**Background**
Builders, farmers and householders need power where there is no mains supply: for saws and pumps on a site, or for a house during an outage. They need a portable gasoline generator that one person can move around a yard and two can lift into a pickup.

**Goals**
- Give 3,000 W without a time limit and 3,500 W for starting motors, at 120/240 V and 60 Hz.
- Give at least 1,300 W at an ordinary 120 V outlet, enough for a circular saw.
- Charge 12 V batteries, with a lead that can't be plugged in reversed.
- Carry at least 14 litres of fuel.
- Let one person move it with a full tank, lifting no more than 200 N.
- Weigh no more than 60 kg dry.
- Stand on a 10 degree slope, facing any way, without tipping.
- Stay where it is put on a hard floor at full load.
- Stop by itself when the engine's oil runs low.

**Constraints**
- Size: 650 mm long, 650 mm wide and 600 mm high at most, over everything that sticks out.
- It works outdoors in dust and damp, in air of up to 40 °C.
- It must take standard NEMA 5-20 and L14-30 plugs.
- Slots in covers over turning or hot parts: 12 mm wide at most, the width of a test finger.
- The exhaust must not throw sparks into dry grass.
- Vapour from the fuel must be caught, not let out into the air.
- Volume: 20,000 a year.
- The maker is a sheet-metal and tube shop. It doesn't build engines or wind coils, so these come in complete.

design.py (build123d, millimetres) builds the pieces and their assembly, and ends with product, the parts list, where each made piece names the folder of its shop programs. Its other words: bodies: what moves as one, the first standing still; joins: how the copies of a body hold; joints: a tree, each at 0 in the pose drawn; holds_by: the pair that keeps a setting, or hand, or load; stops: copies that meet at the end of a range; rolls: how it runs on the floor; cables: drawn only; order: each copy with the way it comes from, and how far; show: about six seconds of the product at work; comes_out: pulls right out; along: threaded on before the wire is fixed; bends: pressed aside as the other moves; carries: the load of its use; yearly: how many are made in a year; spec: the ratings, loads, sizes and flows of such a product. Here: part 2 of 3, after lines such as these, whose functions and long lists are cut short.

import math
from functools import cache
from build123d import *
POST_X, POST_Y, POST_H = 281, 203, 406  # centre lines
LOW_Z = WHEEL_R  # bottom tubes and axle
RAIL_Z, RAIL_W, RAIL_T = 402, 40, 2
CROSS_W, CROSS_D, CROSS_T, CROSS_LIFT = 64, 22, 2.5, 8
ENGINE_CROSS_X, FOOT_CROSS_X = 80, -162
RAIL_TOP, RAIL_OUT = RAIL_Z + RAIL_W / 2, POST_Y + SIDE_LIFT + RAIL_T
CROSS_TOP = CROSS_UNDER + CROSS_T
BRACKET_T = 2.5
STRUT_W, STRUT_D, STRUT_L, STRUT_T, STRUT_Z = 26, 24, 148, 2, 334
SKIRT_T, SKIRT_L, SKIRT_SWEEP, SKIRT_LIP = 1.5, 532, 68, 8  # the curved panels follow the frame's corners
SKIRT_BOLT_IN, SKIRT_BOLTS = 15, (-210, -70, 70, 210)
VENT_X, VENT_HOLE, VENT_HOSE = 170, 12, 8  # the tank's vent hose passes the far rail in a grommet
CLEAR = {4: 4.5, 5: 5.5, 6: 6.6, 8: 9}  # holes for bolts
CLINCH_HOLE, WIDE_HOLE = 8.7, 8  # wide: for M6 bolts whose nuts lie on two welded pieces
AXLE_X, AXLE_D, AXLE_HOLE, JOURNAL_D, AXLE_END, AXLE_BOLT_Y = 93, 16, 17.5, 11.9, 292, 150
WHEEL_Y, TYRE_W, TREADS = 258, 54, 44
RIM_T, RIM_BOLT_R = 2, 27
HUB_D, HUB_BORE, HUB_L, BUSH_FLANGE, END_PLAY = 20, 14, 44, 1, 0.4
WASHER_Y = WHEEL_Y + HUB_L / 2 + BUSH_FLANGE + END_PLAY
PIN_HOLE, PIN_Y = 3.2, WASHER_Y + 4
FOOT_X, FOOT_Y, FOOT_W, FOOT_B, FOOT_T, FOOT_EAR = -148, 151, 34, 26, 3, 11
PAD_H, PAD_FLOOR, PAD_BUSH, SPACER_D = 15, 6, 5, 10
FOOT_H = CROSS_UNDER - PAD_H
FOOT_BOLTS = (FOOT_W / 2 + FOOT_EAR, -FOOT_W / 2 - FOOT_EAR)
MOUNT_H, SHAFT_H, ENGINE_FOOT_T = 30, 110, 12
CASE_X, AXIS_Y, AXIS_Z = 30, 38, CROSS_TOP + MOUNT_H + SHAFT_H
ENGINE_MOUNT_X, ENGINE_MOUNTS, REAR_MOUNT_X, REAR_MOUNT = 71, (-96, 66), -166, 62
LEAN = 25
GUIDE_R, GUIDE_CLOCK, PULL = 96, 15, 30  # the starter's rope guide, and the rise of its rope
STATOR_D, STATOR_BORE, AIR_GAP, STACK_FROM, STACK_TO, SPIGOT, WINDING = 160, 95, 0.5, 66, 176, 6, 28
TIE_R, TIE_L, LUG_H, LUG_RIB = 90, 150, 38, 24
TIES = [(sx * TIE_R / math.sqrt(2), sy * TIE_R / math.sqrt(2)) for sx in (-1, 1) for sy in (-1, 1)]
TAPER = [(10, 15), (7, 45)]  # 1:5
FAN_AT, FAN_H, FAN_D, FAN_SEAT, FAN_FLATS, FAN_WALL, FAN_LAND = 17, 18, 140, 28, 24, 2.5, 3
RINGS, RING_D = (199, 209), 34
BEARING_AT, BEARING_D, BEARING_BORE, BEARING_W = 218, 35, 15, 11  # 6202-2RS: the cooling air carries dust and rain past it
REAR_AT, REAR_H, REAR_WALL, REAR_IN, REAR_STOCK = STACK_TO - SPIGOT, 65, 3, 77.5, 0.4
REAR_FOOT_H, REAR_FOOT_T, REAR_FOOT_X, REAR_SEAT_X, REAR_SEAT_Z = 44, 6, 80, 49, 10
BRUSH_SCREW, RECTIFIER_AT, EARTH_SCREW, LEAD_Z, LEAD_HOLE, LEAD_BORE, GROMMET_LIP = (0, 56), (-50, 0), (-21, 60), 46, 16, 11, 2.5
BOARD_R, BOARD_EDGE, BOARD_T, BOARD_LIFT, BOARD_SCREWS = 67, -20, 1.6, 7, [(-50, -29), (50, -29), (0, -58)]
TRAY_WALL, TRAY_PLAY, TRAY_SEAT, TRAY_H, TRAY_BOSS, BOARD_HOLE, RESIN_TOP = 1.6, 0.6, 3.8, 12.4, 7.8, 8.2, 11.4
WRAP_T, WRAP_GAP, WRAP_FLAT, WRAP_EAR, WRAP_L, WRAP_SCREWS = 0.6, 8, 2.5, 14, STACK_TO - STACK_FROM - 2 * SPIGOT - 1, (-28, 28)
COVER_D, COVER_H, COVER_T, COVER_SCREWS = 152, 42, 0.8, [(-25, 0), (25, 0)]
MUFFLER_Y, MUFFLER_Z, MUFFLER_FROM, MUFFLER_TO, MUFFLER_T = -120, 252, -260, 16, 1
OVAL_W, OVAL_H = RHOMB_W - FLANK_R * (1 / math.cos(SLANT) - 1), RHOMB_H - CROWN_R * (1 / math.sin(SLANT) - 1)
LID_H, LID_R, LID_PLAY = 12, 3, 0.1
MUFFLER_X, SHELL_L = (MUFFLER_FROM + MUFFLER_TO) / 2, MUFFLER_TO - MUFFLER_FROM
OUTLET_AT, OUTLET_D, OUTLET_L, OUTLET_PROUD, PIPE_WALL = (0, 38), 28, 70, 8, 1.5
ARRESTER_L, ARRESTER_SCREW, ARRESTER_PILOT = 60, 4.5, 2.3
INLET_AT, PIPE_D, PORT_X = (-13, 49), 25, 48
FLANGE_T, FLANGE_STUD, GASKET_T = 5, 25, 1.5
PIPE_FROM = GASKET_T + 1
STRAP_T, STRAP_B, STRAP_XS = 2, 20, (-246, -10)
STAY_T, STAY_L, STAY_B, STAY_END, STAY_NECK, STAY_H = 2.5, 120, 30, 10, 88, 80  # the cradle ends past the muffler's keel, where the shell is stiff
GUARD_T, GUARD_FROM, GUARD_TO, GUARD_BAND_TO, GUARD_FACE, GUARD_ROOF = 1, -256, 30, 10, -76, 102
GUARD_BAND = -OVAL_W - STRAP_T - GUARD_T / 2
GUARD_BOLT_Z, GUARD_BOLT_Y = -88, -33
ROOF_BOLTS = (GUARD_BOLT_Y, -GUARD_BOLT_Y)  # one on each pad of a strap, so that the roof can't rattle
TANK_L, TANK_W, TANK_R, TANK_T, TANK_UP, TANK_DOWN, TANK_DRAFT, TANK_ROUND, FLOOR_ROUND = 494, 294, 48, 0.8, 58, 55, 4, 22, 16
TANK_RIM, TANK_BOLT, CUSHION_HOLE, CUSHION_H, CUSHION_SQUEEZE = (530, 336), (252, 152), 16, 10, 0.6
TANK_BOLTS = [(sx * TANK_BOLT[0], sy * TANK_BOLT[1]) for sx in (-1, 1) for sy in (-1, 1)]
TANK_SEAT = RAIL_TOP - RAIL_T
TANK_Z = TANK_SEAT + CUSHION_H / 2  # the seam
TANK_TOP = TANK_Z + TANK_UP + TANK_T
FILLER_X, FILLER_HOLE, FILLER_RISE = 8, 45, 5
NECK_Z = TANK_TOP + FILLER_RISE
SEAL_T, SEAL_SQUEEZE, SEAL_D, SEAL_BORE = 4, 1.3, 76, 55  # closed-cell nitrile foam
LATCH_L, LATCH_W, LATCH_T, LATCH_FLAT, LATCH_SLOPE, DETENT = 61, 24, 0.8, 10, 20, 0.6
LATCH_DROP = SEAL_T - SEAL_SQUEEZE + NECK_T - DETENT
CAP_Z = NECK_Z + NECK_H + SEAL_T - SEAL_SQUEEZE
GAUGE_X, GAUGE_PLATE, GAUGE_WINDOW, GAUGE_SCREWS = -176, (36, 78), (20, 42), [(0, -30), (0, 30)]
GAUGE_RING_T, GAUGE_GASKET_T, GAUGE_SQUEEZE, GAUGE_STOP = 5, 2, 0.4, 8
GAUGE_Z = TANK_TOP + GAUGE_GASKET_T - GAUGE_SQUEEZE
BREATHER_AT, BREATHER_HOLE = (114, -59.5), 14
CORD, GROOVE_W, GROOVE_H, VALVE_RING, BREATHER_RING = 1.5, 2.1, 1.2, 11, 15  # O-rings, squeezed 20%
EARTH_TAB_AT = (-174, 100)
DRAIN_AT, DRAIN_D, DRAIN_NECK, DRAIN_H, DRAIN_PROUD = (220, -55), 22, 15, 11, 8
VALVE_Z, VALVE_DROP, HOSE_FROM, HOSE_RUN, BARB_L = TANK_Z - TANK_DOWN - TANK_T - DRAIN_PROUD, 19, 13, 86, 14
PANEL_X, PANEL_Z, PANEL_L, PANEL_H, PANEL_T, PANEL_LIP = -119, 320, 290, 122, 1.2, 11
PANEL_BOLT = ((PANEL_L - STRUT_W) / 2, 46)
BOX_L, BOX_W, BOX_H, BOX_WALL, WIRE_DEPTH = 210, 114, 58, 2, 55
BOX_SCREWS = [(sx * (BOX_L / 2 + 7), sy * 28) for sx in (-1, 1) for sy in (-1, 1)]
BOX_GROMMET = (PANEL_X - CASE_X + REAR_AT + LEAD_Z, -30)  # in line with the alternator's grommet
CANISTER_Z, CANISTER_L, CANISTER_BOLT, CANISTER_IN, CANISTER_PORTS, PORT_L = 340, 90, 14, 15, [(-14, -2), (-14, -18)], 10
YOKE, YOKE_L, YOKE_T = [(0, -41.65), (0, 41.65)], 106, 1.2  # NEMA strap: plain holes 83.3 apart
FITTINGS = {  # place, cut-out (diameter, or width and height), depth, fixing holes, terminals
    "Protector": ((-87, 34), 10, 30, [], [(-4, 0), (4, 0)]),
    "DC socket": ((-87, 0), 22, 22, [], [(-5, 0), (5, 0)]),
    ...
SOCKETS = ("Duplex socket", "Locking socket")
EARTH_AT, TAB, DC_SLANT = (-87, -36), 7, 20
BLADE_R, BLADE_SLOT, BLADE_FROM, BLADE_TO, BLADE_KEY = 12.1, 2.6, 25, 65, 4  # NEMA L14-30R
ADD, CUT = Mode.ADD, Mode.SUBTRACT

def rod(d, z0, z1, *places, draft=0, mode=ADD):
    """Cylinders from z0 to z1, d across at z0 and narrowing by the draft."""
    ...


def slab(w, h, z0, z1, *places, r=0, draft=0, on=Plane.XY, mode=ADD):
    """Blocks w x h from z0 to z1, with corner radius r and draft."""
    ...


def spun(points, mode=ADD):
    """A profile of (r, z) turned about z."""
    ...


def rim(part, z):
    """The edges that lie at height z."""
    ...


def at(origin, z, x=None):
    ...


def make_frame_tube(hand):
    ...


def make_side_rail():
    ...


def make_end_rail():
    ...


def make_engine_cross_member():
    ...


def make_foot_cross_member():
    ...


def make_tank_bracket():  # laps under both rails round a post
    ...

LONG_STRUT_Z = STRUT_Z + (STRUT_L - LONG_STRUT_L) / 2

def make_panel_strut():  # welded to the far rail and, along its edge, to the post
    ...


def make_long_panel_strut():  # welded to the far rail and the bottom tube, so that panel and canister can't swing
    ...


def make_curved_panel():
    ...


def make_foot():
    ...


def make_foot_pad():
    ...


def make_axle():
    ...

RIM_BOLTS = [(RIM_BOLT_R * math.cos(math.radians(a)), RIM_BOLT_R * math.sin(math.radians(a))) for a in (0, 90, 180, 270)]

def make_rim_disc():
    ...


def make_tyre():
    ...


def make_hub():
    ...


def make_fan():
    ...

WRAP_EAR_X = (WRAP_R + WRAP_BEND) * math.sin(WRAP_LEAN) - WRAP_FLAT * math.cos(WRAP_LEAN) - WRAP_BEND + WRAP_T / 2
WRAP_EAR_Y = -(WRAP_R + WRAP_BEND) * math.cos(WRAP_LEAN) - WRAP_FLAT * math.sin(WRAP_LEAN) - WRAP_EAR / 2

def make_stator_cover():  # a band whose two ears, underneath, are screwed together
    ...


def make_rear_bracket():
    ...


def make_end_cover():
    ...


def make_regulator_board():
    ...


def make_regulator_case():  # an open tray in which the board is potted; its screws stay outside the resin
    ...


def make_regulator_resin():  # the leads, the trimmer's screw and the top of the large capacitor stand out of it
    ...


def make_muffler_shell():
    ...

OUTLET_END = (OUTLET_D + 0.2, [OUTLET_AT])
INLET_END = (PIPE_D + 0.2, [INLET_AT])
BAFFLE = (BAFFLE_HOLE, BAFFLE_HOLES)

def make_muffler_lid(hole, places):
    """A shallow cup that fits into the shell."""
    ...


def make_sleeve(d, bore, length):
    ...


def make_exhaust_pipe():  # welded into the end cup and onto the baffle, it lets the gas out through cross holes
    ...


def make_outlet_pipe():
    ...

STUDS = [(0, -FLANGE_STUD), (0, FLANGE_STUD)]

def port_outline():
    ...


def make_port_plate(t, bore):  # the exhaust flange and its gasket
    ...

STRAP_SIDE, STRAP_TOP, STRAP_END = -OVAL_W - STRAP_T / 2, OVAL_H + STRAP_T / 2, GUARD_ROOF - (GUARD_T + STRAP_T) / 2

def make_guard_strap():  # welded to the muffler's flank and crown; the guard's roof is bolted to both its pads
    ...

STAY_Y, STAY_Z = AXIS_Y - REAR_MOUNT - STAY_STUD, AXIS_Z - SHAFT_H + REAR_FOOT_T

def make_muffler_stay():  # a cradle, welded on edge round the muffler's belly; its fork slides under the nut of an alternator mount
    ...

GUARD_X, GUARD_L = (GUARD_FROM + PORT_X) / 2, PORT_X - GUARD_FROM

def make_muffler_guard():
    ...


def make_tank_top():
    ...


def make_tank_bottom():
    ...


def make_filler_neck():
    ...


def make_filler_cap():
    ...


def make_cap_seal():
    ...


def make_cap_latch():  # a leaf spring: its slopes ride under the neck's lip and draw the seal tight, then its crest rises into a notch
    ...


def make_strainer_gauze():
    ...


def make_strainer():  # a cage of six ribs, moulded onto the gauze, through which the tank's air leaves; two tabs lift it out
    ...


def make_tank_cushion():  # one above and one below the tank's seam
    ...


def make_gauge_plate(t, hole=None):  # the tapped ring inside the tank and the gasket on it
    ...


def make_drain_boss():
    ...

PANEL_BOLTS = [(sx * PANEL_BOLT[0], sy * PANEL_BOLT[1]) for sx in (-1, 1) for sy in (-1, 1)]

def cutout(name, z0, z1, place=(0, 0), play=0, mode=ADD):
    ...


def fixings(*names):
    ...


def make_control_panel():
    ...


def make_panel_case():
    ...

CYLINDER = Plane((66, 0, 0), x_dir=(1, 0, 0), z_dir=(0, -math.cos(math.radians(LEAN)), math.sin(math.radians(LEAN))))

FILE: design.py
REARWARD = Plane((0, 0, 0), x_dir=(0, -1, 0), z_dir=(-1, 0, 0))
PORT = REARWARD.location * Pos(AXIS_Y - MUFFLER_Y + INLET_AT[0], MUFFLER_Z - AXIS_Z + INLET_AT[1], CASE_X - PORT_X)
CARB, HEAD_TOP, CLEANER_X = (-146, 42), 185, 198
BARB = at((150, CARB[0] - 17, CARB[1]), (0, -1, 0))  # fuel inlet

PLUG = CYLINDER.location * at((44, -34, 176), (0.5, -0.1, 0.86), (0.86, 0, -0.5))
GRIP = Rot(GUIDE_CLOCK, 0, 0) * Pos(186, GUIDE_R, 0) * Rot(PULL - GUIDE_CLOCK - 90, 0, 0)
ALERT, ALERT_BOLT, ALERT_EAR, ALERT_TAGS = at((88, 75, 0), (0, 1, 0), (1, 0, 0)), (0, -20), 1.5, [(-14 - TAB, y, 7) for y in (5, -5)]
ENGINE_TAGS = [(40, 88, 10), (52, 88, 10)]  # stop lead and oil switch


@cache
def make_engine():
    with BuildPart() as engine:
        slab(150, 160, 0, 110, (0, 0), r=50, on=Plane.YZ)
        slab(110, 60, 0, 110, (-12, -75), on=Plane.YZ)
        slab(96, 196, -SHAFT_H, ENGINE_FOOT_T - SHAFT_H, (55, -15), r=10)
        rod(CLEAR[8], -SHAFT_H, ENGINE_FOOT_T - SHAFT_H, *[(ENGINE_MOUNT_X - CASE_X, y) for y in ENGINE_MOUNTS], mode=CUT)
        slab(68, 88, 40, HEAD_TOP, (0, -10), r=25, on=CYLINDER)
        for s in range(88, 140, 8):
            slab(88, 104, s, s + 2.5, (0, -8), r=12, on=CYLINDER)  # cooling fins
        slab(88, 100, 144, HEAD_TOP, (0, -20), r=10, on=CYLINDER)
        with Locations(Plane.YZ):
            rod(30, 100, CLEANER_X, CARB)  # carburettor
            rod(44, 112, 120, CARB)
        rod(44, CARB[1] - 8, CARB[1] - 54, (143, CARB[0]), draft=4)  # float bowl
        with Locations(BARB):
            rod(10, -17, 0)
            rod(5.2, 0, BARB_L)
            rod(4, -17, BARB_L, mode=CUT)
        with Locations(ALERT):
            rod(6, -14, 0, ALERT_BOLT, mode=CUT)
        with Locations(at((14, 60, -60), (0, 1, 0.7))):
            rod(28, -14, 26)  # oil filler and its cap
            Box(6, 26, 80)
        for x, y, z in ENGINE_TAGS:
            slab(6, 20, z - 0.4, z + 0.4, (x, y - 10))
        with Locations(REARWARD):
            rod(STATOR_D + 8, 0, STACK_FROM + SPIGOT)  # bell
            rod(17, 0, STACK_FROM + SPIGOT, *TIES)
            rod(STATOR_D - 8, 6, STACK_FROM, mode=CUT)
            rod(STATOR_D + 0.04, STACK_FROM, STACK_TO, mode=CUT)
            rod(6, STACK_FROM - 28, STACK_TO, *TIES, mode=CUT)
            rod(25.1, -30, 6, mode=CUT)
            with Locations((0, 0, FAN_AT + FAN_H / 2)):
                for side in (0, 180, 270):
                    with PolarLocations(STATOR_D / 2, 5, side - 22, 55):
                        Box(14, 8, 26, mode=CUT)  # air outlets
        extrude(PORT * port_outline(), -16)
        with Locations(PORT):
            rod(8, 0, 17, *STUDS)
            rod(PIPE_D - 2 * PIPE_WALL, -25, 0, mode=CUT)
    return engine.part


def make_engine_shroud():
    with BuildPart() as shroud:
        with BuildSketch(Plane.YZ.offset(110)):
            Circle(94)
            with Locations(Rot(0, 0, -LEAN) * Pos(-60, -8)):
                RectangleRounded(116, 100, 12)
        extrude(amount=52)
        with Locations(Plane.YZ):
            rod(164, 162, 204, draft=8)  # recoil starter
        fillet(shroud.faces().sort_by(Axis.X)[-1].edges(), 8)
        with Locations(Plane.YZ.offset(204)):
            for r in (36, 47, 58):
                with PolarLocations(r, 6):
                    Box(5, 0.8 * r, 12, mode=CUT)
        with Locations(GRIP):
            rod(20, -40, 0)
            rod(10.2, -15, 0, mode=CUT)  # rope guide
        add(make_engine(), mode=CUT)
    return shroud.part


def make_starter_grip():
    with BuildPart() as grip:
        rod(10, -14, 0)
        rod(14, 0, 24, draft=-5)
        slab(64, 18, 20, 36, r=8.9)
        fillet(rim(grip, 36), 5)
    return grip.part


def make_valve_cover():
    with BuildPart() as cover:
        slab(84, 88, HEAD_TOP, HEAD_TOP + 3, (0, -24), r=10, on=CYLINDER)
        with BuildSketch(CYLINDER.offset(HEAD_TOP + 3)):
            with Locations((0, -24)):
                RegularPolygon(38, 8, major_radius=False, rotation=22.5)
        extrude(amount=24, taper=10)
        fillet(cover.faces().sort_by(Axis(CYLINDER.origin, CYLINDER.z_dir))[-1].edges(), 5)
        slab(46, 20, HEAD_TOP + 27, HEAD_TOP + 29, (0, -18), r=4, draft=30, on=CYLINDER)
        with BuildSketch(CYLINDER.offset(HEAD_TOP + 3)):
            with Locations(*[(x, y) for x in (-34, 34) for y in (-60, 12)]):
                RegularPolygon(5.5, 6)
        extrude(amount=6)
    return cover.part


def make_plug_cap():
    with BuildPart() as cap:
        with Locations(PLUG):
            rod(22, 0, 24)
            rod(17, 24, 48)
            with Locations(at((0, 0, 40), (0, 1, 0))):
                rod(12, 0, 24)
        add(make_engine(), mode=CUT)
        add(make_valve_cover(), mode=CUT)
    return cap.part


def make_air_cleaner():
    centre = (-170, -22)
    with BuildPart() as cleaner:
        slab(92, 186, CLEANER_X, CLEANER_X + 44, centre, r=18, on=Plane.YZ)
        fillet(cleaner.faces().sort_by(Axis.X)[-1].edges(), 8)
        slab(98, 192, CLEANER_X + 16, CLEANER_X + 24, centre, r=21, on=Plane.YZ)  # the cover's rim
        slab(42, 76, CLEANER_X, CLEANER_X - 14, (-190, 12), r=8, draft=6, on=Plane.YZ)  # inlet duct
        slab(32, 54, CLEANER_X, CLEANER_X - 12, (-188, -58), r=5, draft=6, on=Plane.YZ)
        slab(14, 198, CLEANER_X + 10, CLEANER_X + 32, centre, r=2, on=Plane.YZ)  # two clips
        with BuildSketch(Plane.YZ.offset(CLEANER_X)):
            with Locations((-190, -99)):
                RegularPolygon(6, 6)
        extrude(amount=-7)
        with BuildSketch(Plane.YZ.offset(CLEANER_X + 41)):
            with Locations((centre[0], 15)):
                Ellipse(28, 44)
        extrude(amount=3, mode=CUT)
    return cleaner.part


def make_oil_alert():
    with BuildPart() as alert:
        slab(28, 22, 0, 14, r=2)
        slab(16, 24, 0, ALERT_EAR, (0, ALERT_BOLT[1] + 4), r=3)
        rod(CLEAR[6], 0, ALERT_EAR, ALERT_BOLT, mode=CUT)
        for x, y, z in ALERT_TAGS:
            slab(2 * TAB, 4.8, z - 0.4, z + 0.4, (x + TAB, y))
    return alert.part


def make_spark_arrester():
    r = OUTLET_D / 2 - PIPE_WALL - 0.1
    with BuildPart() as arrester:
        spun([(r - 0.5, 0.5), (OUTLET_D / 2, 0.5), (OUTLET_D / 2, 0), (r, 0), (r, -10), (4, -ARRESTER_L), (0, -ARRESTER_L), (0, 0.5 - ARRESTER_L), (3.5, 0.5 - ARRESTER_L), (r - 0.5, -10)])
        with PolarLocations(r * math.sqrt(2) + 1, 4, 45):
            with Locations((0, 0, -ARRESTER_L / 2 - 4)):
                Box(2 * r, 2 * r, ARRESTER_L - 16, rotation=(0, 0, 45), mode=CUT)
        with Locations(Plane.YZ):
            rod(3.2, -OUTLET_D, 0, (0, -ARRESTER_SCREW), mode=CUT)
    return arrester.part


def make_crankshaft():
    with BuildPart() as shaft:
        spun([(0, -29), (12.5, -29), (12.5, 10), (TAPER[0][0], 10), *TAPER, (4, TAPER[1][1]), (4, 20), (0, 20)])
    return shaft.part


# ---------------------------------------------------------------- Bought: wound parts, fuel fittings, electrical fittings
LEADS = {name: (x, 63, STACK_TO + WINDING + 6) for name, x in zip(("line 1", "neutral", "line 2", "dc 1", "dc 2", "exciter 1", "exciter 2", "sense 1", "sense 2"), (-5, 0, 5, -15, -20, -25, -30, 20, 25))}


def make_stator():
    with BuildPart() as stator:
        rod(STATOR_D, STACK_FROM, STACK_TO)
        rod(STATOR_BORE, STACK_FROM, STACK_TO, mode=CUT)
    return stator.part


def make_stator_winding(terminals=False):
    with BuildPart() as winding:
        spun([(52, 0), (73, 0), (73, WINDING), (52, WINDING)])
        fillet(rim(winding, WINDING), 6)
        if terminals:
            rod(2.4, WINDING - 6, WINDING + 6, *[p[:2] for p in LEADS.values()])
    return winding.part


def make_rotor():
    end = BEARING_AT + BEARING_W
    with BuildPart() as rotor:
        rod(STATOR_BORE - 2 * AIR_GAP, STACK_FROM, STACK_TO)
        slab(100, 20, STACK_FROM, STACK_TO, (0, -40), (0, 40), mode=CUT)  # two poles
        slab(56, 70, STACK_FROM - 16, STACK_TO + 16, r=10)  # field coils
        rod(FAN_SEAT, FAN_AT - 4, STACK_FROM)
        spun([(CLIP_GROOVE / 2, FAN_AT - 1.6), (FAN_SEAT, FAN_AT - 1.6), (FAN_SEAT, FAN_AT), (CLIP_GROOVE / 2, FAN_AT)], mode=CUT)
        slab(40, 4, 0, FAN_AT + FAN_H, (0, -FAN_FLATS / 2 - 2), (0, FAN_FLATS / 2 + 2), mode=CUT)
        rod(RING_D - 4, STACK_TO, BEARING_AT - 4)
        for z in RINGS:
            rod(RING_D, z - 3, z + 3)
        rod(20, STACK_TO, BEARING_AT)
        rod(BEARING_BORE + 0.01, STACK_TO, end)
        spun([(0, 0), (TAPER[0][0] + 1, 0), *TAPER, (7, 48), (4.5, 48), (4.5, end), (0, end)], mode=CUT)
    return rotor.part


BRUSH_TAGS = [(-6, 33, REAR_AT + REAR_H + 9), (6, 33, REAR_AT + REAR_H + 9)]


def make_brush_set():
    face = REAR_AT + REAR_H
    with BuildPart() as holder:
        slab(18, 12, RINGS[0] - 5, face + 3, (0, 32))
        slab(14, 8, RINGS[0] - 5, RINGS[1] + 5, (0, 25))
        for z in RINGS:
            slab(7, 8, z - 2.5, z + 2.5, (0, RING_D / 2 + 3))  # carbons
        rod(RING_D, RINGS[0] - 5, RINGS[1] + 5, mode=CUT)
        slab(18, 38, face, face + 3, (0, 45))
        rod(CLEAR[5], face, face + 3, BRUSH_SCREW, mode=CUT)
        slab(0.8, 6.3, face, face + 9, *[p[:2] for p in BRUSH_TAGS])
    return holder.part


RECTIFIER_TAGS = [(-10, 10), (10, -10), (10, 10), (-10, -10)]


def make_rectifier():
    with BuildPart() as bridge:
        slab(28.5, 28.5, 0, 8, r=2)
        slab(0.8, 6.3, 8, 8 + TAB, *RECTIFIER_TAGS)
        rod(5.3, 0, 8, mode=CUT)
    return bridge.part

def ring_groove(bore, depth):
    """A groove for an O-ring in the face z = 0."""
    spun([(bore / 2, 0), (bore / 2 + GROOVE_W, 0), (bore / 2 + GROOVE_W, depth), (bore / 2, depth)], mode=CUT)


def make_fuel_valve():
    with BuildPart() as valve:
        rod(10, 0, DRAIN_H - 1)
        with BuildSketch():
            RegularPolygon(8.5, 6, major_radius=False)
        extrude(amount=-9)
        ring_groove(VALVE_RING, -GROOVE_H)
        rod(20, -VALVE_DROP - 8, -VALVE_DROP - 32)  # sediment cup
        fillet(rim(valve, -VALVE_DROP - 32), 5)
        with Locations(at((0, 0, -VALVE_DROP), (0, -1, 0))):
            rod(5.2, 0, HOSE_FROM + BARB_L)
        with Locations(at((0, 0, -VALVE_DROP), (1, 0, 0))):
            rod(23, -10, 11)
            rod(14.04, -7, 9, mode=CUT)
            rod(10.1, 9, 11, mode=CUT)  # face plate
        with Locations(at((0, 0, -VALVE_DROP), (0, -1, 0)), (0, 0, -VALVE_DROP)):
            rod(4, 0, 30, mode=CUT)
    return valve.part

def make_valve_lever():
    with BuildPart() as lever:
        with Locations(Plane.YZ):
            rod(14, -7, 8.95)
            rod(10, 0, 14)
        slab(5, 34, 12, 22, (0, -9), r=2, on=Plane.YZ)
        with Locations(at((0, 0, 0), (0, -1, 0)), (0, 0, 0)):
            rod(4, -2, 8, mode=CUT)
    return lever.part


HOSE_REACH = BARB.position + Vector(CASE_X, AXIS_Y, AXIS_Z) - Vector(*DRAIN_AT, VALVE_Z - VALVE_DROP)  # from the valve to the carburettor
HOSE_SPAN = math.hypot(HOSE_REACH.X, HOSE_REACH.Z)


def make_fuel_hose():  # a loop of 190, which gives as the engine shakes; both ends push on from the near side
    with BuildPart() as hose:
        with BuildLine() as path:
            Line((HOSE_FROM, 0), (HOSE_RUN, 0))
            JernArc((HOSE_RUN, 0), (1, 0), HOSE_SPAN / 2, 180)
            Line((HOSE_RUN, HOSE_SPAN), (-HOSE_REACH.Y, HOSE_SPAN))
        with BuildSketch(Plane.YZ.offset(HOSE_FROM)):
            Circle(4.5)
            Circle(2.25, mode=CUT)
        sweep(path=path.line)
    return hose.part


def make_fuel_gauge():
    with BuildPart() as gauge:
        slab(*GAUGE_PLATE, 0, 3, r=8)
        slab(22, 42, 3, 6, r=6, draft=25)  # window
        slab(GAUGE_WINDOW[0] - 1, GAUGE_WINDOW[1] - 1, -12, 0, r=6)
        rod(2, -70, 0)
        slab(16, 36, -90, -68, r=7)  # float
        rod(GAUGE_STOP, GAUGE_SQUEEZE - GAUGE_GASKET_T, 0, *GAUGE_SCREWS)  # they stand on the tank and set the squeeze
        rod(CLEAR[5], -GAUGE_GASKET_T, 3, *GAUGE_SCREWS, mode=CUT)
    return gauge.part


def make_breather():
    with BuildPart() as valve:
        spun([(0, -12), (6, -12), (7.6, -TANK_T), (BREATHER_HOLE / 2 - 0.1, -TANK_T), (BREATHER_HOLE / 2 - 0.1, 0), (11, 0), (11, 2.5), (7, 3.5), (7, 11), (5, 13), (0, 13)])
        ring_groove(BREATHER_RING, GROOVE_H)
        with Locations(Plane.YZ):
            rod(5, 0, 18, (0, 8))
    return valve.part


def make_canister():
    with BuildPart() as canister:
        slab(60, 46, 0, CANISTER_L, (0, -9), r=10)
        fillet(rim(canister, CANISTER_L), 5)
        rod(6, CANISTER_L, CANISTER_L + PORT_L, *CANISTER_PORTS)
        rod(6, 0, 13, (-CANISTER_BOLT, 0), (CANISTER_BOLT, 0), mode=CUT)
    return canister.part


def make_fitting(name):
    """A panel fitting: its body through the cut-out, its terminals, and what holds it."""
    _, size, depth, holes, terminals = FITTINGS[name]
    with BuildPart() as fitting:
        cutout(name, -depth, 3 if holes else 0)
        slab(4.8, 0.8, -depth - TAB, -depth, *terminals)
        if name == "Voltmeter":
            slab(46, 46, 0, 10, r=2)
            rod(4, -9, 0, *holes)
        elif name == "Breaker":
            slab(38, 52, -depth, -PANEL_T)
            rod(4, -11, 0, *holes, mode=CUT)
        elif name in SOCKETS:
            slab(18, YOKE_L, -PANEL_T - YOKE_T, -PANEL_T)
            rod(4.3, -depth, 0, *holes, mode=CUT)
        else:
            cutout(name, 0, 2.5, play=4)  # bezel
            slab(4, (size[1] if isinstance(size, tuple) else size) + 1.4, -PANEL_T, -PANEL_T - 4, draft=12)  # snap barbs
        if name == "Duplex socket":  # NEMA 5-20R, with test and reset buttons
            slab(43, 70, -depth, -PANEL_T - YOKE_T, r=2)
            for y in (-19.5, 19.5):
                slab(2.2, 8.5, -14, 3, (-6.35, y + 4), (6.35, y + 4), mode=CUT)
                slab(5, 2.2, -14, 3, (-9, y + 4), mode=CUT)
                rod(5.2, -14, 3, (0, y - 7.9), mode=CUT)
            slab(14, 5, 3, 4.5, (0, -3.5), (0, 3.5))
        if name == "Locking socket":  # NEMA L14-30R
            with BuildSketch(Plane.XY.offset(3)):
                for k in range(4):
                    SlotArc(Edge.make_circle(BLADE_R, start_angle=90 * k + BLADE_FROM, end_angle=90 * k + BLADE_TO), BLADE_SLOT)
                with PolarLocations(BLADE_R - BLADE_KEY / 2, 1, BLADE_FROM - 90):
                    Rectangle(BLADE_KEY, BLADE_SLOT)  # takes the earth blade's key, so that the plug enters one way only
            extrude(amount=-20, mode=CUT)
        if name == "DC socket":  # its slots stand in a V, so that the charging plug enters one way only
            for x, y in terminals:
                slab(2, 7, -12, 3, on=Plane(Pos(x, y) * Rot(0, 0, math.copysign(DC_SLANT, x))), mode=CUT)
        if name in ("Protector", "Oil lamp"):
            rod(8, 0, 8)
            fillet(rim(fitting, 8), 2)
        if name in ("Breaker", "Selector", "Engine switch"):
            slab(size[0] - 3, size[1] - 3, -9, 3, mode=CUT)
    return fitting.part


def make_rocker(name):
    w, h = FITTINGS[name][1]
    with BuildPart() as rocker:
        with Locations(Plane.YZ):
            rod(min(h - 4, 16), 1.55 - w / 2, w / 2 - 1.55)
        if name == "Breaker":
            slab(w - 4, 5, 0, 20, r=2)
        else:
            slab(w - 4, h - 7, 3, 7, r=1)
    return rocker.part


# ---------------------------------------------------------------- Bought: standard parts
HEADS = {5: (0.8, 8, 5.4, 11.8), 6: (1, 10, 6.6, 14.2), 8: (1.25, 13, 8.1, 18)}  # pitch, across flats, height, flange


def hexagon(flats, z0, z1):
    with BuildSketch(Plane.XY.offset(z0)) as outline:
        RegularPolygon(flats / 2, 6, major_radius=False)
    extrude(outline.sketch, z1 - z0)


@cache
def make_flange_bolt(d, length):
    pitch, flats, high, flange = HEADS[d]
    with BuildPart() as bolt:
        hexagon(flats, 0, high)
        spun([(0, -length), (d / 2 - 0.7 * pitch, -length), (d / 2, pitch - length), (d / 2, 0), (flange / 2, 0), (flange / 2, 1.1), (flats / 2 - 0.2, 2.2), (0, 2.2)])
    return bolt.part


@cache
def make_flange_nut(d):
    _, flats, _, flange = HEADS[d]
    with BuildPart() as nut:
        hexagon(flats, 0, d)
        spun([(0, 0), (flange / 2, 0), (flange / 2, 1.1), (flats / 2 - 0.2, 2.2), (0, 2.2)])
        rod(d, 0, d, mode=CUT)
    return nut.part


def make_nut(d, flats, high, dome=False):
    with BuildPart() as nut:
        hexagon(flats, 0, high)
        if dome:
            rod(9.5, 0, 12)
            fillet(rim(nut, 12), 4.5)
        rod(d, 0, 7.2, mode=CUT)
    return nut.part


def make_clinch_nut():
    with BuildPart() as nut:
        spun([(3, -0.9), (CLINCH_HOLE / 2, -0.9), (CLINCH_HOLE / 2, 0), (5.5, 0), (5.5, 4), (3, 4)])
    return nut.part


def make_pan_screw(d, length, head, high, point=0.5):
    with BuildPart() as screw:
        spun([(0, -length), (d / 2 - 0.5 * point, -length), (d / 2, point - length), (d / 2, 0), (head / 2, 0), (head / 2, high), (0, high)])
        fillet(rim(screw, high), high / 2)
        slab(0.55 * head, 1, 1, high, mode=CUT)
        slab(1, 0.55 * head, 1, high, mode=CUT)
    return screw.part


def make_mount_plate():
    with BuildPart() as plate:
        spun([(0, -23), (3, -23), (4, -22), (4, 0), (19.7, 0), (19.7, 2), (0, 2)])
    return plate.part


def make_mount_rubber():  # stands upright
    with BuildPart() as rubber:
        rod(40, 2, MOUNT_H - 2)
    return rubber.part


def make_grommet(t, hole=LEAD_HOLE, bore=LEAD_BORE, lip=GROMMET_LIP, d=LEAD_HOLE + 4):
    with BuildPart() as grommet:
        half = [(bore / 2, t / 2 + lip), (d / 2 - 0.8, t / 2 + lip), (d / 2, t / 2 + lip - 0.8), (d / 2, t / 2), (hole / 2, t / 2)]
        spun([*half, *[(r, -z) for r, z in half[::-1]]])
    return grommet.part


def make_o_ring(bore):
    with BuildPart() as ring:
        Torus((bore + CORD) / 2, CORD / 2)
    return ring.part


def make_cable_tie():
    with BuildPart() as tie:
        rod(LEAD_BORE + 2, 0, 2.5)
        slab(4.6, 4.6, 0, 2.5, (LEAD_BORE / 2 + 2.3, 0))
        rod(LEAD_BORE, 0, 2.5, mode=CUT)
    return tie.part


def make_earth_tab():
    with BuildPart() as tab:
        slab(6.3, 10, -0.8, 0, (0, -4.6))
        slab(6.3, 0.8, -TAB - 2, 0)
    return tab.part


def make_bush():
    with BuildPart() as bush:
        spun([(6.03, -11), (HUB_BORE / 2 + 0.04, -11), (HUB_BORE / 2 + 0.04, 0), (10, 0), (10, BUSH_FLANGE), (6.03, BUSH_FLANGE)])
    return bush.part


CLIP_T, CLIP_GROOVE, CLIP_B, CLIP_LUG, CLIP_GAP = 1.5, 26.6, 3.2, 4.7, 4.2  # DIN 471 28 x 1.5


def make_circlip():
    inner, across = CLIP_GROOVE / 2, CLIP_GAP / 2 + 2
    with BuildPart() as ring:
        rod(CLIP_GROOVE + 1.6 * CLIP_B, 0, CLIP_T, (0, 0.2 * CLIP_B))
        slab(4, 2 * CLIP_LUG, 0, CLIP_T, (-across, -inner), (across, -inner))
        rod(CLIP_GROOVE + 2 * CLIP_LUG, 0, CLIP_T, mode=Mode.INTERSECT)
        rod(CLIP_GROOVE, 0, CLIP_T, mode=CUT)
        slab(CLIP_GAP, CLIP_GROOVE, 0, CLIP_T, (0, -inner), mode=CUT)
        rod(2, 0, CLIP_T, (-across, -inner - 2), (across, -inner - 2), mode=CUT)
    return ring.part


PIN_D = 2.8  # diameter over both legs
PIN_L = 20  # length from the eye's foot to the end of the short leg
PIN_C = 5.6  # width of the eye
PIN_B = 6.4  # height of the eye
PIN_A = 3.2  # the long leg beyond the short one
PIN_PIN = 12  # diameter of the pin or bolt that it goes through
PIN_OPEN = 60  # angle by which each leg is bent


def make_split_pin():
    gap = 0.01 * PIN_D  # half the play between the legs
    r = (PIN_C - PIN_D) / 2 + gap  # inside of the eye
    h = PIN_B - PIN_C / 2  # its centre
    r_foot = (h * h + gap * gap - r * r) / (2 * (r - gap))
    x, z = (r_foot + gap) * r / (r_foot + r), r_foot * h / (r_foot + r)
    with BuildPart() as pin:
        for side, length in ((1, PIN_L + PIN_A), (-1, PIN_L)):
            with BuildSketch() as section:  # half-round wire, the flat inside
                Circle(PIN_D / 2)
                with Locations((side * (gap - PIN_D), 0)):
                    Rectangle(2 * PIN_D, 2 * PIN_D, mode=Mode.SUBTRACT)
            bend, turn = PIN_D, math.radians(PIN_OPEN)
            x_bent, z_bent = side * (gap + bend - bend * math.cos(turn)), -PIN_PIN - bend * math.sin(turn)
            tail = length - PIN_PIN - bend * turn
            with BuildLine(Plane.XZ) as leg:
                Line((side * gap, 0), (side * gap, -PIN_PIN))
                TangentArc((side * gap, -PIN_PIN), (x_bent, z_bent), tangent=(0, -1))
                Line((x_bent, z_bent), (x_bent + side * tail * math.sin(turn), z_bent - tail * math.cos(turn)))
            sweep(section.sketch, path=leg.line)
        with BuildLine(Plane.XZ) as eye_line:
            foot = TangentArc((-gap, 0), (-x, z), tangent=(0, 1))
            eye = TangentArc((-x, z), (x, z), tangent=foot % 1)
            TangentArc((x, z), (gap, 0), tangent=eye % 1)
        sweep(section.sketch, path=eye_line.line)
    return pin.part


# ---------------------------------------------------------------- Places
UP, DOWN, FLIP, HALF_TURN = (0, 0, 1), (0, 0, -1), Rot(180, 0, 0), Rot(0, 0, 180)
SIDES = (Rot(0, 0, 0), HALF_TURN)  # near, far
ENGINE = Pos(CASE_X, AXIS_Y, AXIS_Z)
SHAFT = ENGINE * REARWARD.location
REAR = SHAFT * Pos(0, 0, REAR_AT)
WRAP = REAR * Pos(0, 0, -WRAP_L / 2)
TRAY = REAR * Pos(0, 0, REAR_H + BOARD_LIFT)
BOARD = TRAY * Pos(0, 0, TRAY_SEAT)
RECTIFIER = REAR * Pos(*RECTIFIER_AT, REAR_H)
LEAD_OUT = REAR * at((0, REAR_IN + 0.3, LEAD_Z), (0, 1, 0), (1, 0, 0))
MUFFLER = Pos(0, MUFFLER_Y, MUFFLER_Z)
PANEL = at((PANEL_X, RAIL_OUT - RAIL_T + PANEL_T, PANEL_Z), (0, 1, 0), (-1, 0, 0))
PANEL_BACK = PANEL * Pos(0, 0, -PANEL_T) * FLIP
LEAD_IN = PANEL_BACK * Pos(*BOX_GROMMET, BOX_H - BOX_WALL / 2)
LONG_STRUT, STRUT = [at((PANEL_X + s * PANEL_BOLT[0], RAIL_OUT - RAIL_T, z), (0, 1, 0), UP) for s, z in ((1, LONG_STRUT_Z), (-1, STRUT_Z))]
CANISTER = LONG_STRUT * at((CANISTER_Z - LONG_STRUT_Z, STRUT_W / 2, -CANISTER_IN), (0, 1, 0), (-1, 0, 0))
SKIRTS = [side * Pos(0, -RAIL_OUT, RAIL_TOP) for side in SIDES]
WHEELS = [at((AXLE_X, s * WHEEL_Y, LOW_Z), (0, s, 0), (1, 0, 0)) for s in (-1, 1)]
FEET = [Pos(FOOT_X, s * FOOT_Y, PAD_H) * side for s, side in zip((-1, 1), SIDES[::-1])]
MOUNTS = [Pos(ENGINE_MOUNT_X, AXIS_Y + y, CROSS_TOP) for y in ENGINE_MOUNTS] + [Pos(REAR_MOUNT_X, AXIS_Y + s * REAR_MOUNT, CROSS_TOP) for s in (-1, 1)]
CLAMPED = (ENGINE_FOOT_T, ENGINE_FOOT_T, REAR_FOOT_T + STAY_T, REAR_FOOT_T)
VALVE = Pos(*DRAIN_AT, VALVE_Z)
EARTH_TAB = Pos(*EARTH_TAB_AT, VALVE_Z + DRAIN_PROUD)
LEVER = VALVE * Pos(0, 0, -VALVE_DROP)
HOSE = LEVER * at((0, 0, 0), (-HOSE_REACH.Z, 0, HOSE_REACH.X), (0, -1, 0))
VENT = SKIRTS[1] * Pos(-VENT_X, SKIRT_BOLT_IN, (SKIRT_T - RAIL_T) / 2)
CAP = Pos(FILLER_X, 0, CAP_Z)
FITTED = {name: PANEL * Pos(*fitting[0]) for name, fitting in FITTINGS.items()}
THROWS = {"Breaker": 22, "Selector": 8, "Engine switch": 8}


def muffler_at(x, turn=0):
    return MUFFLER * Pos(x, 0, 0) * Rot(0, 0, turn) * REARWARD.location


OUTLET = muffler_at(MUFFLER_FROM) * Pos(*OUTLET_AT, OUTLET_PROUD)

if __name__ == "__main__":
    side_rail, end_rail, tank_bracket, skirt = make_side_rail(), make_end_rail(), make_tank_bracket(), make_curved_panel()
    foot, pad, tyre, disc, hub, bush, strap = make_foot(), make_foot_pad(), make_tyre(), make_rim_disc(), make_hub(), make_bush(), make_guard_strap()
    clinch, cap_nut, plate, rubber, pin = make_clinch_nut(), make_nut(6, 10, 4.8, True), make_mount_plate(), make_mount_rubber(), make_split_pin()
    cushion, spacer, penny = make_tank_cushion(), make_sleeve(SPACER_D, 6.4, CUSHION_H), make_sleeve(25, 6.4, 1.5)
    washer, clip = make_sleeve(24, 13, 2.5), make_sleeve(10.4, 8.8, 6)
    m4, m5, m4_nut, case_screw = make_pan_screw(4, 8, 8, 3.1), make_pan_screw(5, 12, 9.5, 3.7), make_nut(4, 7, 5), make_pan_screw(3.5, 13, 6.6, 2.9, 2.8)
    bolt, nut = make_flange_bolt, make_flange_nut
    assembly = Compound(children=[
        Pos(0, -POST_Y, LOW_Z) * make_frame_tube(1),  # Near frame tube-1
        HALF_TURN * Pos(0, -POST_Y, LOW_Z) * make_frame_tube(-1),  # Far frame tube-1
        *[side * Pos(0, -POST_Y, RAIL_Z) * Rot(90, 0, 0) * side_rail for side in SIDES],  # Side rail
        *[side * at((-POST_X, 0, RAIL_Z), (-1, 0, 0), (0, -1, 0)) * end_rail for side in SIDES],  # End rail
        Pos(ENGINE_CROSS_X, 0, LOW_Z) * Rot(0, 0, 90) * make_engine_cross_member(),  # Engine cross member-1
        Pos(FOOT_CROSS_X, 0, LOW_Z) * Rot(0, 0, 90) * make_foot_cross_member(),  # Foot cross member-1
        *[at((x, y, TANK_SEAT - BRACKET_T / 2), (0, 0, x * y), (x, 0, 0)) * tank_bracket for x, y in TANK_BOLTS],  # Tank bracket
        *[Pos(x, y, TANK_SEAT - BRACKET_T) * FLIP * clinch for x, y in TANK_BOLTS],  # Tank nut
        LONG_STRUT * make_long_panel_strut(),  # Long panel strut-1
        STRUT * make_panel_strut(),  # Panel strut-1
        *[PANEL * Pos(x, y, -PANEL_T - STRUT_T) * FLIP * clinch for x, y in PANEL_BOLTS],  # Strut nut
        *[place * skirt for place in SKIRTS],  # Curved panel
        *[place * Pos(x, SKIRT_BOLT_IN, SKIRT_T) * clinch for place in SKIRTS for x in SKIRT_BOLTS],  # Curved panel nut
        *[place * Pos(x, SKIRT_BOLT_IN, -RAIL_T) * FLIP * bolt(6, 10) for place in SKIRTS for x in SKIRT_BOLTS],  # Curved panel bolt
        VENT * make_grommet(RAIL_T + SKIRT_T, VENT_HOLE, VENT_HOSE, d=VENT_HOLE + 4),  # Vent grommet-1
        *[place * foot for place in FEET],  # Foot
        *[place * pad for place in FEET],  # Foot pad
        *[place * FLIP * make_sleeve(SPACER_D, 6.4, PAD_BUSH) for place in FEET],  # Pad bush
        *[place * Pos(0, 0, -PAD_BUSH) * FLIP * bolt(6, 16) for place in FEET],  # Pad bolt
        *[place * Pos(0, 0, FOOT_T) * nut(6) for place in FEET],  # Pad nut
        *[place * Pos(0, y, FOOT_H - FOOT_T) * FLIP * bolt(6, 12) for place in FEET for y in FOOT_BOLTS],  # Foot bolt
        *[place * Pos(0, y, FOOT_H + CROSS_T) * cap_nut for place in FEET for y in FOOT_BOLTS],  # Cap nut
        Pos(AXLE_X, 0, LOW_Z) * Rot(90, 0, 0) * make_axle(),  # Axle-1
        *[Pos(AXLE_X, s * AXLE_BOLT_Y, CROSS_TOP) * bolt(8, 16) for s in (-1, 1)],  # Axle bolt
        *[place * tyre for place in WHEELS],  # Tyre
        *[place * turn * disc for place in WHEELS for turn in (SIDES[0], FLIP)],  # Rim disc
        *[place * hub for place in WHEELS],  # Hub
        *[place * turn * Pos(0, 0, HUB_L / 2) * bush for place in WHEELS for turn in (SIDES[0], FLIP)],  # Wheel bush

        *[place * Pos(x, y, RIM_T) * bolt(6, 12) for place in WHEELS for x, y in RIM_BOLTS],  # Rim bolt
        *[place * Pos(x, y, -RIM_T) * FLIP * nut(6) for place in WHEELS for x, y in RIM_BOLTS],  # Rim nut
        *[place * Pos(0, 0, WASHER_Y - WHEEL_Y) * washer for place in WHEELS],  # Wheel washer
        *[Pos(AXLE_X, s * (PIN_Y + 0.1), LOW_Z + 6) * pin for s in (-1, 1)],  # Split pin
        *[place * plate for place in MOUNTS],  # Mount foot
        *[place * rubber for place in MOUNTS],  # Mount rubber
        *[place * Pos(0, 0, MOUNT_H) * FLIP * plate for place in MOUNTS],  # Mount head
        *[place * Pos(0, 0, -CROSS_T) * FLIP * nut(8) for place in MOUNTS],  # Lower mount nut

        *[place * Pos(0, 0, MOUNT_H + t) * nut(8) for place, t in zip(MOUNTS, CLAMPED)],  # Upper mount nut
        ENGINE * make_engine(),  # Engine-1
        ENGINE * make_engine_shroud(),  # Engine shroud-1
        ENGINE * make_valve_cover(),  # Valve cover-1
        ENGINE * make_plug_cap(),  # Plug cap-1
        ENGINE * make_air_cleaner(),  # Air cleaner-1
        ENGINE * GRIP * make_starter_grip(),  # Starter grip-1
        ENGINE * ALERT * make_oil_alert(),  # Oil alert unit-1
        ENGINE * ALERT * Pos(*ALERT_BOLT, ALERT_EAR) * bolt(6, 12),  # Oil alert bolt-1
        SHAFT * make_crankshaft(),  # Crankshaft-1
        SHAFT * make_rotor(),  # Rotor-1
        SHAFT * Pos(0, 0, FAN_AT) * make_fan(),  # Fan-1
        SHAFT * Pos(0, 0, FAN_AT - CLIP_T) * make_circlip(),  # Fan circlip-1
        SHAFT * Pos(0, 0, BEARING_AT) * make_sleeve(21.4, BEARING_BORE, BEARING_W),  # Bearing inner ring-1
        SHAFT * Pos(0, 0, BEARING_AT) * make_sleeve(BEARING_D, 21.6, BEARING_W),  # Bearing outer ring-1
        SHAFT * Pos(0, 0, BEARING_AT + BEARING_W) * make_sleeve(16, 8.4, 1.6),  # Rotor washer-1
        SHAFT * Pos(0, 0, BEARING_AT + BEARING_W + 1.6) * bolt(8, 205),  # Rotor bolt-1
        SHAFT * make_stator(),  # Stator-1
        SHAFT * Pos(0, 0, STACK_FROM) * FLIP * make_stator_winding(),  # Front winding-1
        SHAFT * Pos(0, 0, STACK_TO) * make_stator_winding(True),  # Rear winding-1
        WRAP * make_stator_cover(),  # Stator cover-1
        *[WRAP * at((-WRAP_EAR_X, WRAP_EAR_Y, z), (-1, 0, 0)) * make_pan_screw(4, 12, 8, 3.1) for z in WRAP_SCREWS],  # Band screw
        *[WRAP * at((WRAP_EAR_X, WRAP_EAR_Y, z), (1, 0, 0)) * m4_nut for z in WRAP_SCREWS],  # Band nut
        REAR * make_rear_bracket(),  # Rear bracket-1
        *[REAR * Pos(x, y, LUG_H) * bolt(6, TIE_L) for x, y in TIES],  # Tie bolt
        LEAD_OUT * make_grommet(REAR_WALL),  # Lead grommet-1
        SHAFT * make_brush_set(),  # Brush set-1
        REAR * Pos(*BRUSH_SCREW, REAR_H + 3) * bolt(5, 16),  # Brush bolt-1
        REAR * Pos(*EARTH_SCREW, REAR_H) * bolt(5, 10),  # Earth bolt-1
        RECTIFIER * make_rectifier(),  # Rectifier-1
        RECTIFIER * Pos(0, 0, 8) * bolt(5, 20),  # Rectifier bolt-1
        BOARD * make_regulator_board(),  # Regulator board-1
        TRAY * make_regulator_case(),  # Regulator case-1
        TRAY * make_regulator_resin(),  # Regulator resin-1
        *[TRAY * Pos(x, y, TRAY_H) * make_pan_screw(4, 20, 8, 3.1) for x, y in BOARD_SCREWS],  # Board screw
        REAR * Pos(0, 0, REAR_H) * make_end_cover(),  # End cover-1
        *[REAR * Pos(x, y, REAR_H + COVER_H) * bolt(5, 10) for x, y in COVER_SCREWS],  # Cover bolt
        muffler_at(MUFFLER_X) * make_muffler_shell(),  # Muffler shell-1
        muffler_at(MUFFLER_X) * make_muffler_lid(*BAFFLE),  # Baffle-1
        muffler_at(MUFFLER_FROM + LID_H, 180) * make_muffler_lid(*OUTLET_END),  # Outlet end-1
        muffler_at(MUFFLER_TO - LID_H) * make_muffler_lid(*INLET_END),  # Inlet end-1
        OUTLET * Pos(0, 0, -OUTLET_L) * make_outlet_pipe(),  # Outlet pipe-1
        OUTLET * make_spark_arrester(),  # Spark arrester-1
        OUTLET * at((-OUTLET_D / 2, 0, -ARRESTER_SCREW), (-1, 0, 0)) * make_pan_screw(2.9, 6.5, 5.5, 2.4, 2.3),  # Arrester screw-1
        ENGINE * PORT * Pos(0, 0, PIPE_FROM) * make_exhaust_pipe(),  # Exhaust pipe-1
        ENGINE * PORT * Pos(0, 0, GASKET_T) * make_port_plate(FLANGE_T, PIPE_D + 0.2),  # Exhaust flange-1
        ENGINE * PORT * make_port_plate(GASKET_T, PIPE_D - 2 * PIPE_WALL),  # Exhaust gasket-1
        *[ENGINE * PORT * Pos(x, y, GASKET_T + FLANGE_T) * nut(8) for x, y in STUDS],  # Exhaust nut
        Pos(REAR_MOUNT_X, STAY_Y, STAY_Z) * Rot(0, 0, 90) * make_muffler_stay(),  # Muffler stay-1
        *[MUFFLER * Pos(x, 0, 0) * strap for x in STRAP_XS],  # Guard strap
        *[MUFFLER * place * clinch for x in STRAP_XS for place in (at((x, -OVAL_W, GUARD_BOLT_Z), (0, 1, 0)), *[at((x, y, STRAP_END - STRAP_T / 2), DOWN) for y in ROOF_BOLTS])],  # Guard nut
        MUFFLER * Pos(GUARD_X, 0, 0) * make_muffler_guard(),  # Muffler guard-1
        *[MUFFLER * place * bolt(6, 10) for x in STRAP_XS for place in (at((x, GUARD_BAND - GUARD_T / 2, GUARD_BOLT_Z), (0, -1, 0)), *[Pos(x, y, GUARD_ROOF + GUARD_T / 2) for y in ROOF_BOLTS])],  # Guard bolt
        Pos(0, 0, TANK_Z) * make_tank_top(),  # Tank top-1
        Pos(0, 0, TANK_Z) * FLIP * make_tank_bottom(),  # Tank bottom-1
        Pos(FILLER_X, 0, NECK_Z) * make_filler_neck(),  # Filler neck-1
        Pos(GAUGE_X, 0, TANK_TOP - TANK_T - GAUGE_RING_T) * make_gauge_plate(GAUGE_RING_T, 5),  # Gauge ring-1
        VALVE * make_drain_boss(),  # Drain boss-1
        *[Pos(x, y, TANK_Z) * turn * cushion for turn in (SIDES[0], FLIP) for x, y in TANK_BOLTS],  # Tank cushion
        *[Pos(x, y, TANK_SEAT) * spacer for x, y in TANK_BOLTS],  # Tank bush
        *[Pos(x, y, TANK_SEAT + CUSHION_H) * penny for x, y in TANK_BOLTS],  # Tank washer
        *[Pos(x, y, TANK_SEAT + CUSHION_H + 1.5) * bolt(6, 20) for x, y in TANK_BOLTS],  # Tank bolt
        Pos(FILLER_X, 0, NECK_Z) * make_strainer(),  # Strainer-1
        Pos(FILLER_X, 0, NECK_Z) * make_strainer_gauze(),  # Strainer gauze-1
        CAP * make_filler_cap(),  # Filler cap-1
        CAP * Pos(0, 0, SEAL_SQUEEZE / 2 - SEAL_T) * make_cap_seal(),  # Cap seal-1
        CAP * Pos(0, 0, -LATCH_DROP) * make_cap_latch(),  # Cap latch-1
        CAP * Pos(0, 0, -LATCH_DROP - LATCH_T) * FLIP * make_pan_screw(4.2, 13, 8, 3.5, 3.4),  # Latch screw-1
        Pos(GAUGE_X, 0, TANK_TOP - GAUGE_SQUEEZE / 2) * make_gauge_plate(GAUGE_GASKET_T, GAUGE_STOP + 0.4),  # Gauge gasket-1
        Pos(GAUGE_X, 0, GAUGE_Z) * make_fuel_gauge(),  # Fuel gauge-1
        *[Pos(GAUGE_X + x, y, GAUGE_Z + 3) * make_sleeve(10, 5.3, 1) for x, y in GAUGE_SCREWS],  # Sealing washer
        *[Pos(GAUGE_X + x, y, GAUGE_Z + 4) * m5 for x, y in GAUGE_SCREWS],  # Gauge screw
        Pos(*BREATHER_AT, TANK_TOP) * make_breather(),  # Breather valve-1
        Pos(*BREATHER_AT, TANK_TOP + GROOVE_H / 2) * make_o_ring(BREATHER_RING),  # Breather seal-1
        EARTH_TAB * make_earth_tab(),  # Earth tab-1
        VALVE * Pos(0, 0, -GROOVE_H / 2) * make_o_ring(VALVE_RING),  # Valve seal-1
        VALVE * make_fuel_valve(),  # Fuel valve-1
        LEVER * Rot(-90, 0, 0) * make_valve_lever(),  # Valve lever-1
        HOSE * make_fuel_hose(),  # Fuel hose-1
        *[place * Pos(0, 0, 3) * clip for place in (HOSE * at((HOSE_FROM, 0, 0), (1, 0, 0)), ENGINE * BARB)],  # Hose clip
        CANISTER * make_canister(),  # Canister-1
        *[CANISTER * Pos(s * CANISTER_BOLT, 0, -STRUT_T) * FLIP * bolt(6, 12) for s in (-1, 1)],  # Canister bolt
        PANEL * make_control_panel(),  # Control panel-1
        *[PANEL * Pos(x, y) * bolt(6, 10) for x, y in PANEL_BOLTS],  # Panel bolt
        PANEL_BACK * make_panel_case(),  # Panel case-1
        *[PANEL * Pos(x, y) * case_screw for x, y in BOX_SCREWS],  # Case screw
        LEAD_IN * make_grommet(BOX_WALL),  # Case grommet-1
        *[place * Pos(0, 0, -t / 2 - GROMMET_LIP) * FLIP * make_cable_tie() for place, t in ((LEAD_OUT * Rot(0, 0, 90), REAR_WALL), (LEAD_IN, BOX_WALL))],  # Cable tie
        FITTED["Protector"] * make_fitting("Protector"),  # Protector-1
        FITTED["DC socket"] * make_fitting("DC socket"),  # DC socket-1
        FITTED["Breaker"] * make_fitting("Breaker"),  # Breaker-1
        FITTED["Duplex socket"] * make_fitting("Duplex socket"),  # Duplex socket-1
        FITTED["Locking socket"] * make_fitting("Locking socket"),  # Locking socket-1
        FITTED["Voltmeter"] * make_fitting("Voltmeter"),  # Voltmeter-1
        FITTED["Selector"] * make_fitting("Selector"),  # Selector-1
        FITTED["Engine switch"] * make_fitting("Engine switch"),  # Engine switch-1
        FITTED["Oil lamp"] * make_fitting("Oil lamp"),  # Oil lamp-1
        FITTED["Breaker"] * Rot(THROWS["Breaker"], 0, 0) * make_rocker("Breaker"),  # Breaker toggle-1
        FITTED["Selector"] * Rot(THROWS["Selector"], 0, 0) * make_rocker("Selector"),  # Selector rocker-1
        FITTED["Engine switch"] * Rot(THROWS["Engine switch"], 0, 0) * make_rocker("Engine switch"),  # Engine switch rocker-1
        *[PANEL * Pos(x, y) * m4 for x, y in fixings("Breaker")],  # Fitting screw
        *[PANEL * Pos(x, y) * make_pan_screw(4, 10, 8, 3.1) for x, y in fixings(*SOCKETS)],  # Socket screw
        *[PANEL * Pos(x, y, -PANEL_T - YOKE_T) * FLIP * m4_nut for x, y in fixings(*SOCKETS)],  # Socket nut
        *[PANEL * Pos(x, y, -PANEL_T) * FLIP * m4_nut for x, y in fixings("Voltmeter")],  # Meter nut
        PANEL * Pos(*EARTH_AT, -PANEL_T) * FLIP * bolt(6, 20),  # Earth stud-1
        *[PANEL * Pos(*EARTH_AT, z) * nut(6) for z in (0, 6)],  # Earth nut
    ])


def point(place, *xyz):
    return [round(v, 3) for v in (place * Pos(*xyz or (0, 0, 0))).position]


def way(place, *xyz):
    return [round(b - a, 4) for a, b in zip(point(place), (place * Pos(*xyz or UP)).position)]


def copies(name, *numbers):
    """Copies 1 to n of a piece, or those numbered."""
    return [f"{name}-{k}" for k in (numbers if len(numbers) > 1 else range(1, numbers[0] + 1))]


def ones(*names):
    return [f"{name}-1" for name in names]


def made(material, finish, *names, **more):
    return {name: {"folder": name.lower().replace(" ", "_"), "material": material, "finish": finish, **more} for name in names}


def unit(name, material, finish, grams, *threads, **more):
    return {"bought": name, "material": material, "finish": finish, "grams": grams, "threads": list(threads), **more}


def thread(male, d, pitch, place, z0, z1):
    return {"male": male, "d": d, "pitch": pitch, "from": point(place, 0, 0, z0), "to": point(place, 0, 0, z1)}


def bolts(d, length, *names):
    pitch = HEADS[d][0]
    entry = unit(f"serrated hex flange bolt M{d} x {length}, class 8.8, zinc plated" + (", DIN 6921" if length <= 60 else ""), "steel, class 8.8", "zinc steel", round(d * d * (length + 2.4 * d) / 160, 1),
                 thread(True, d, pitch, Pos(), -max(pitch, length - 35), -length))
    return dict.fromkeys(names, entry)


def nuts(d, *names):
    return dict.fromkeys(names, unit(f"serrated flange nut M{d}, class 8, zinc plated, DIN 6923", "steel, class 8", "zinc steel", d ** 3 / 60, thread(False, d, HEADS[d][0], Pos(), 0, d)))

def put(names, source=None, travel=40, **more):
    return {"put": [names] if isinstance(names, str) else names, **({"from": source, "travel": travel} if source else {}), **more}


def group(name, *steps):
    return {"group": name, "steps": list(steps)}


WHITE, GREY, HEAT, BLACK, RUBBER, ZINC = "white paint", "light grey paint", "silver paint", "black plastic", "black rubber", "zinc steel"
DC01, DX51D, S235 = "steel DC01", "galvanised steel DX51D", "mild steel S235"
MOTOR = "small petrol engine 196 cc, 4.8 kW at 3600 rpm, generator type: taper shaft, recoil start, low-oil switch"
WOUND = "wound stator, 3 kW, 2 x 120 V 60 Hz, with 70 V exciter, 20 V sense and 16 V charging windings"
MOUNT = "rubber buffer mount 40 x 30 M8, 40 Shore A, two studs 23 mm"
TAP = "fuel valve M10 x 1.25 with swivel nut and sediment cup"
SWITCHES = {"Breaker": "two-pole circuit breaker switch 250 V 13 A", "Selector": "changeover rocker switch 250 V 6 A", "Engine switch": "rocker switch 250 V 16 A"}
ROCKERS = {"Breaker": "Breaker toggle", "Selector": "Selector rocker", "Engine switch": "Engine switch rocker"}
ENGINE_PARTS = ones("Engine", "Engine shroud", "Valve cover", "Plug cap", "Air cleaner", "Starter grip", "Crankshaft")
EAST, WEST, FAR, NEAR = (1, 0, 0), (-1, 0, 0), (0, 1, 0), (0, -1, 0)


def inserts(name):
    return [thread(False, 4, 0.7, Pos(x, y), -PANEL_T, -11) for x, y in FITTINGS[name][3]]

PIECES = {
    **made(S235, GREY, "Near frame tube", "Far frame tube", "Side rail", "End rail", "Engine cross member", "Foot cross member", "Tank bracket", "Long panel strut", "Panel strut", "Foot"),
    **made(DC01, WHITE, "Curved panel", "Tank top", "Tank bottom", "Filler neck", "Control panel", "End cover"),
    **made(DX51D, ZINC, "Stator cover"),
    **made(S235, WHITE, "Gauge ring", "Drain boss"),
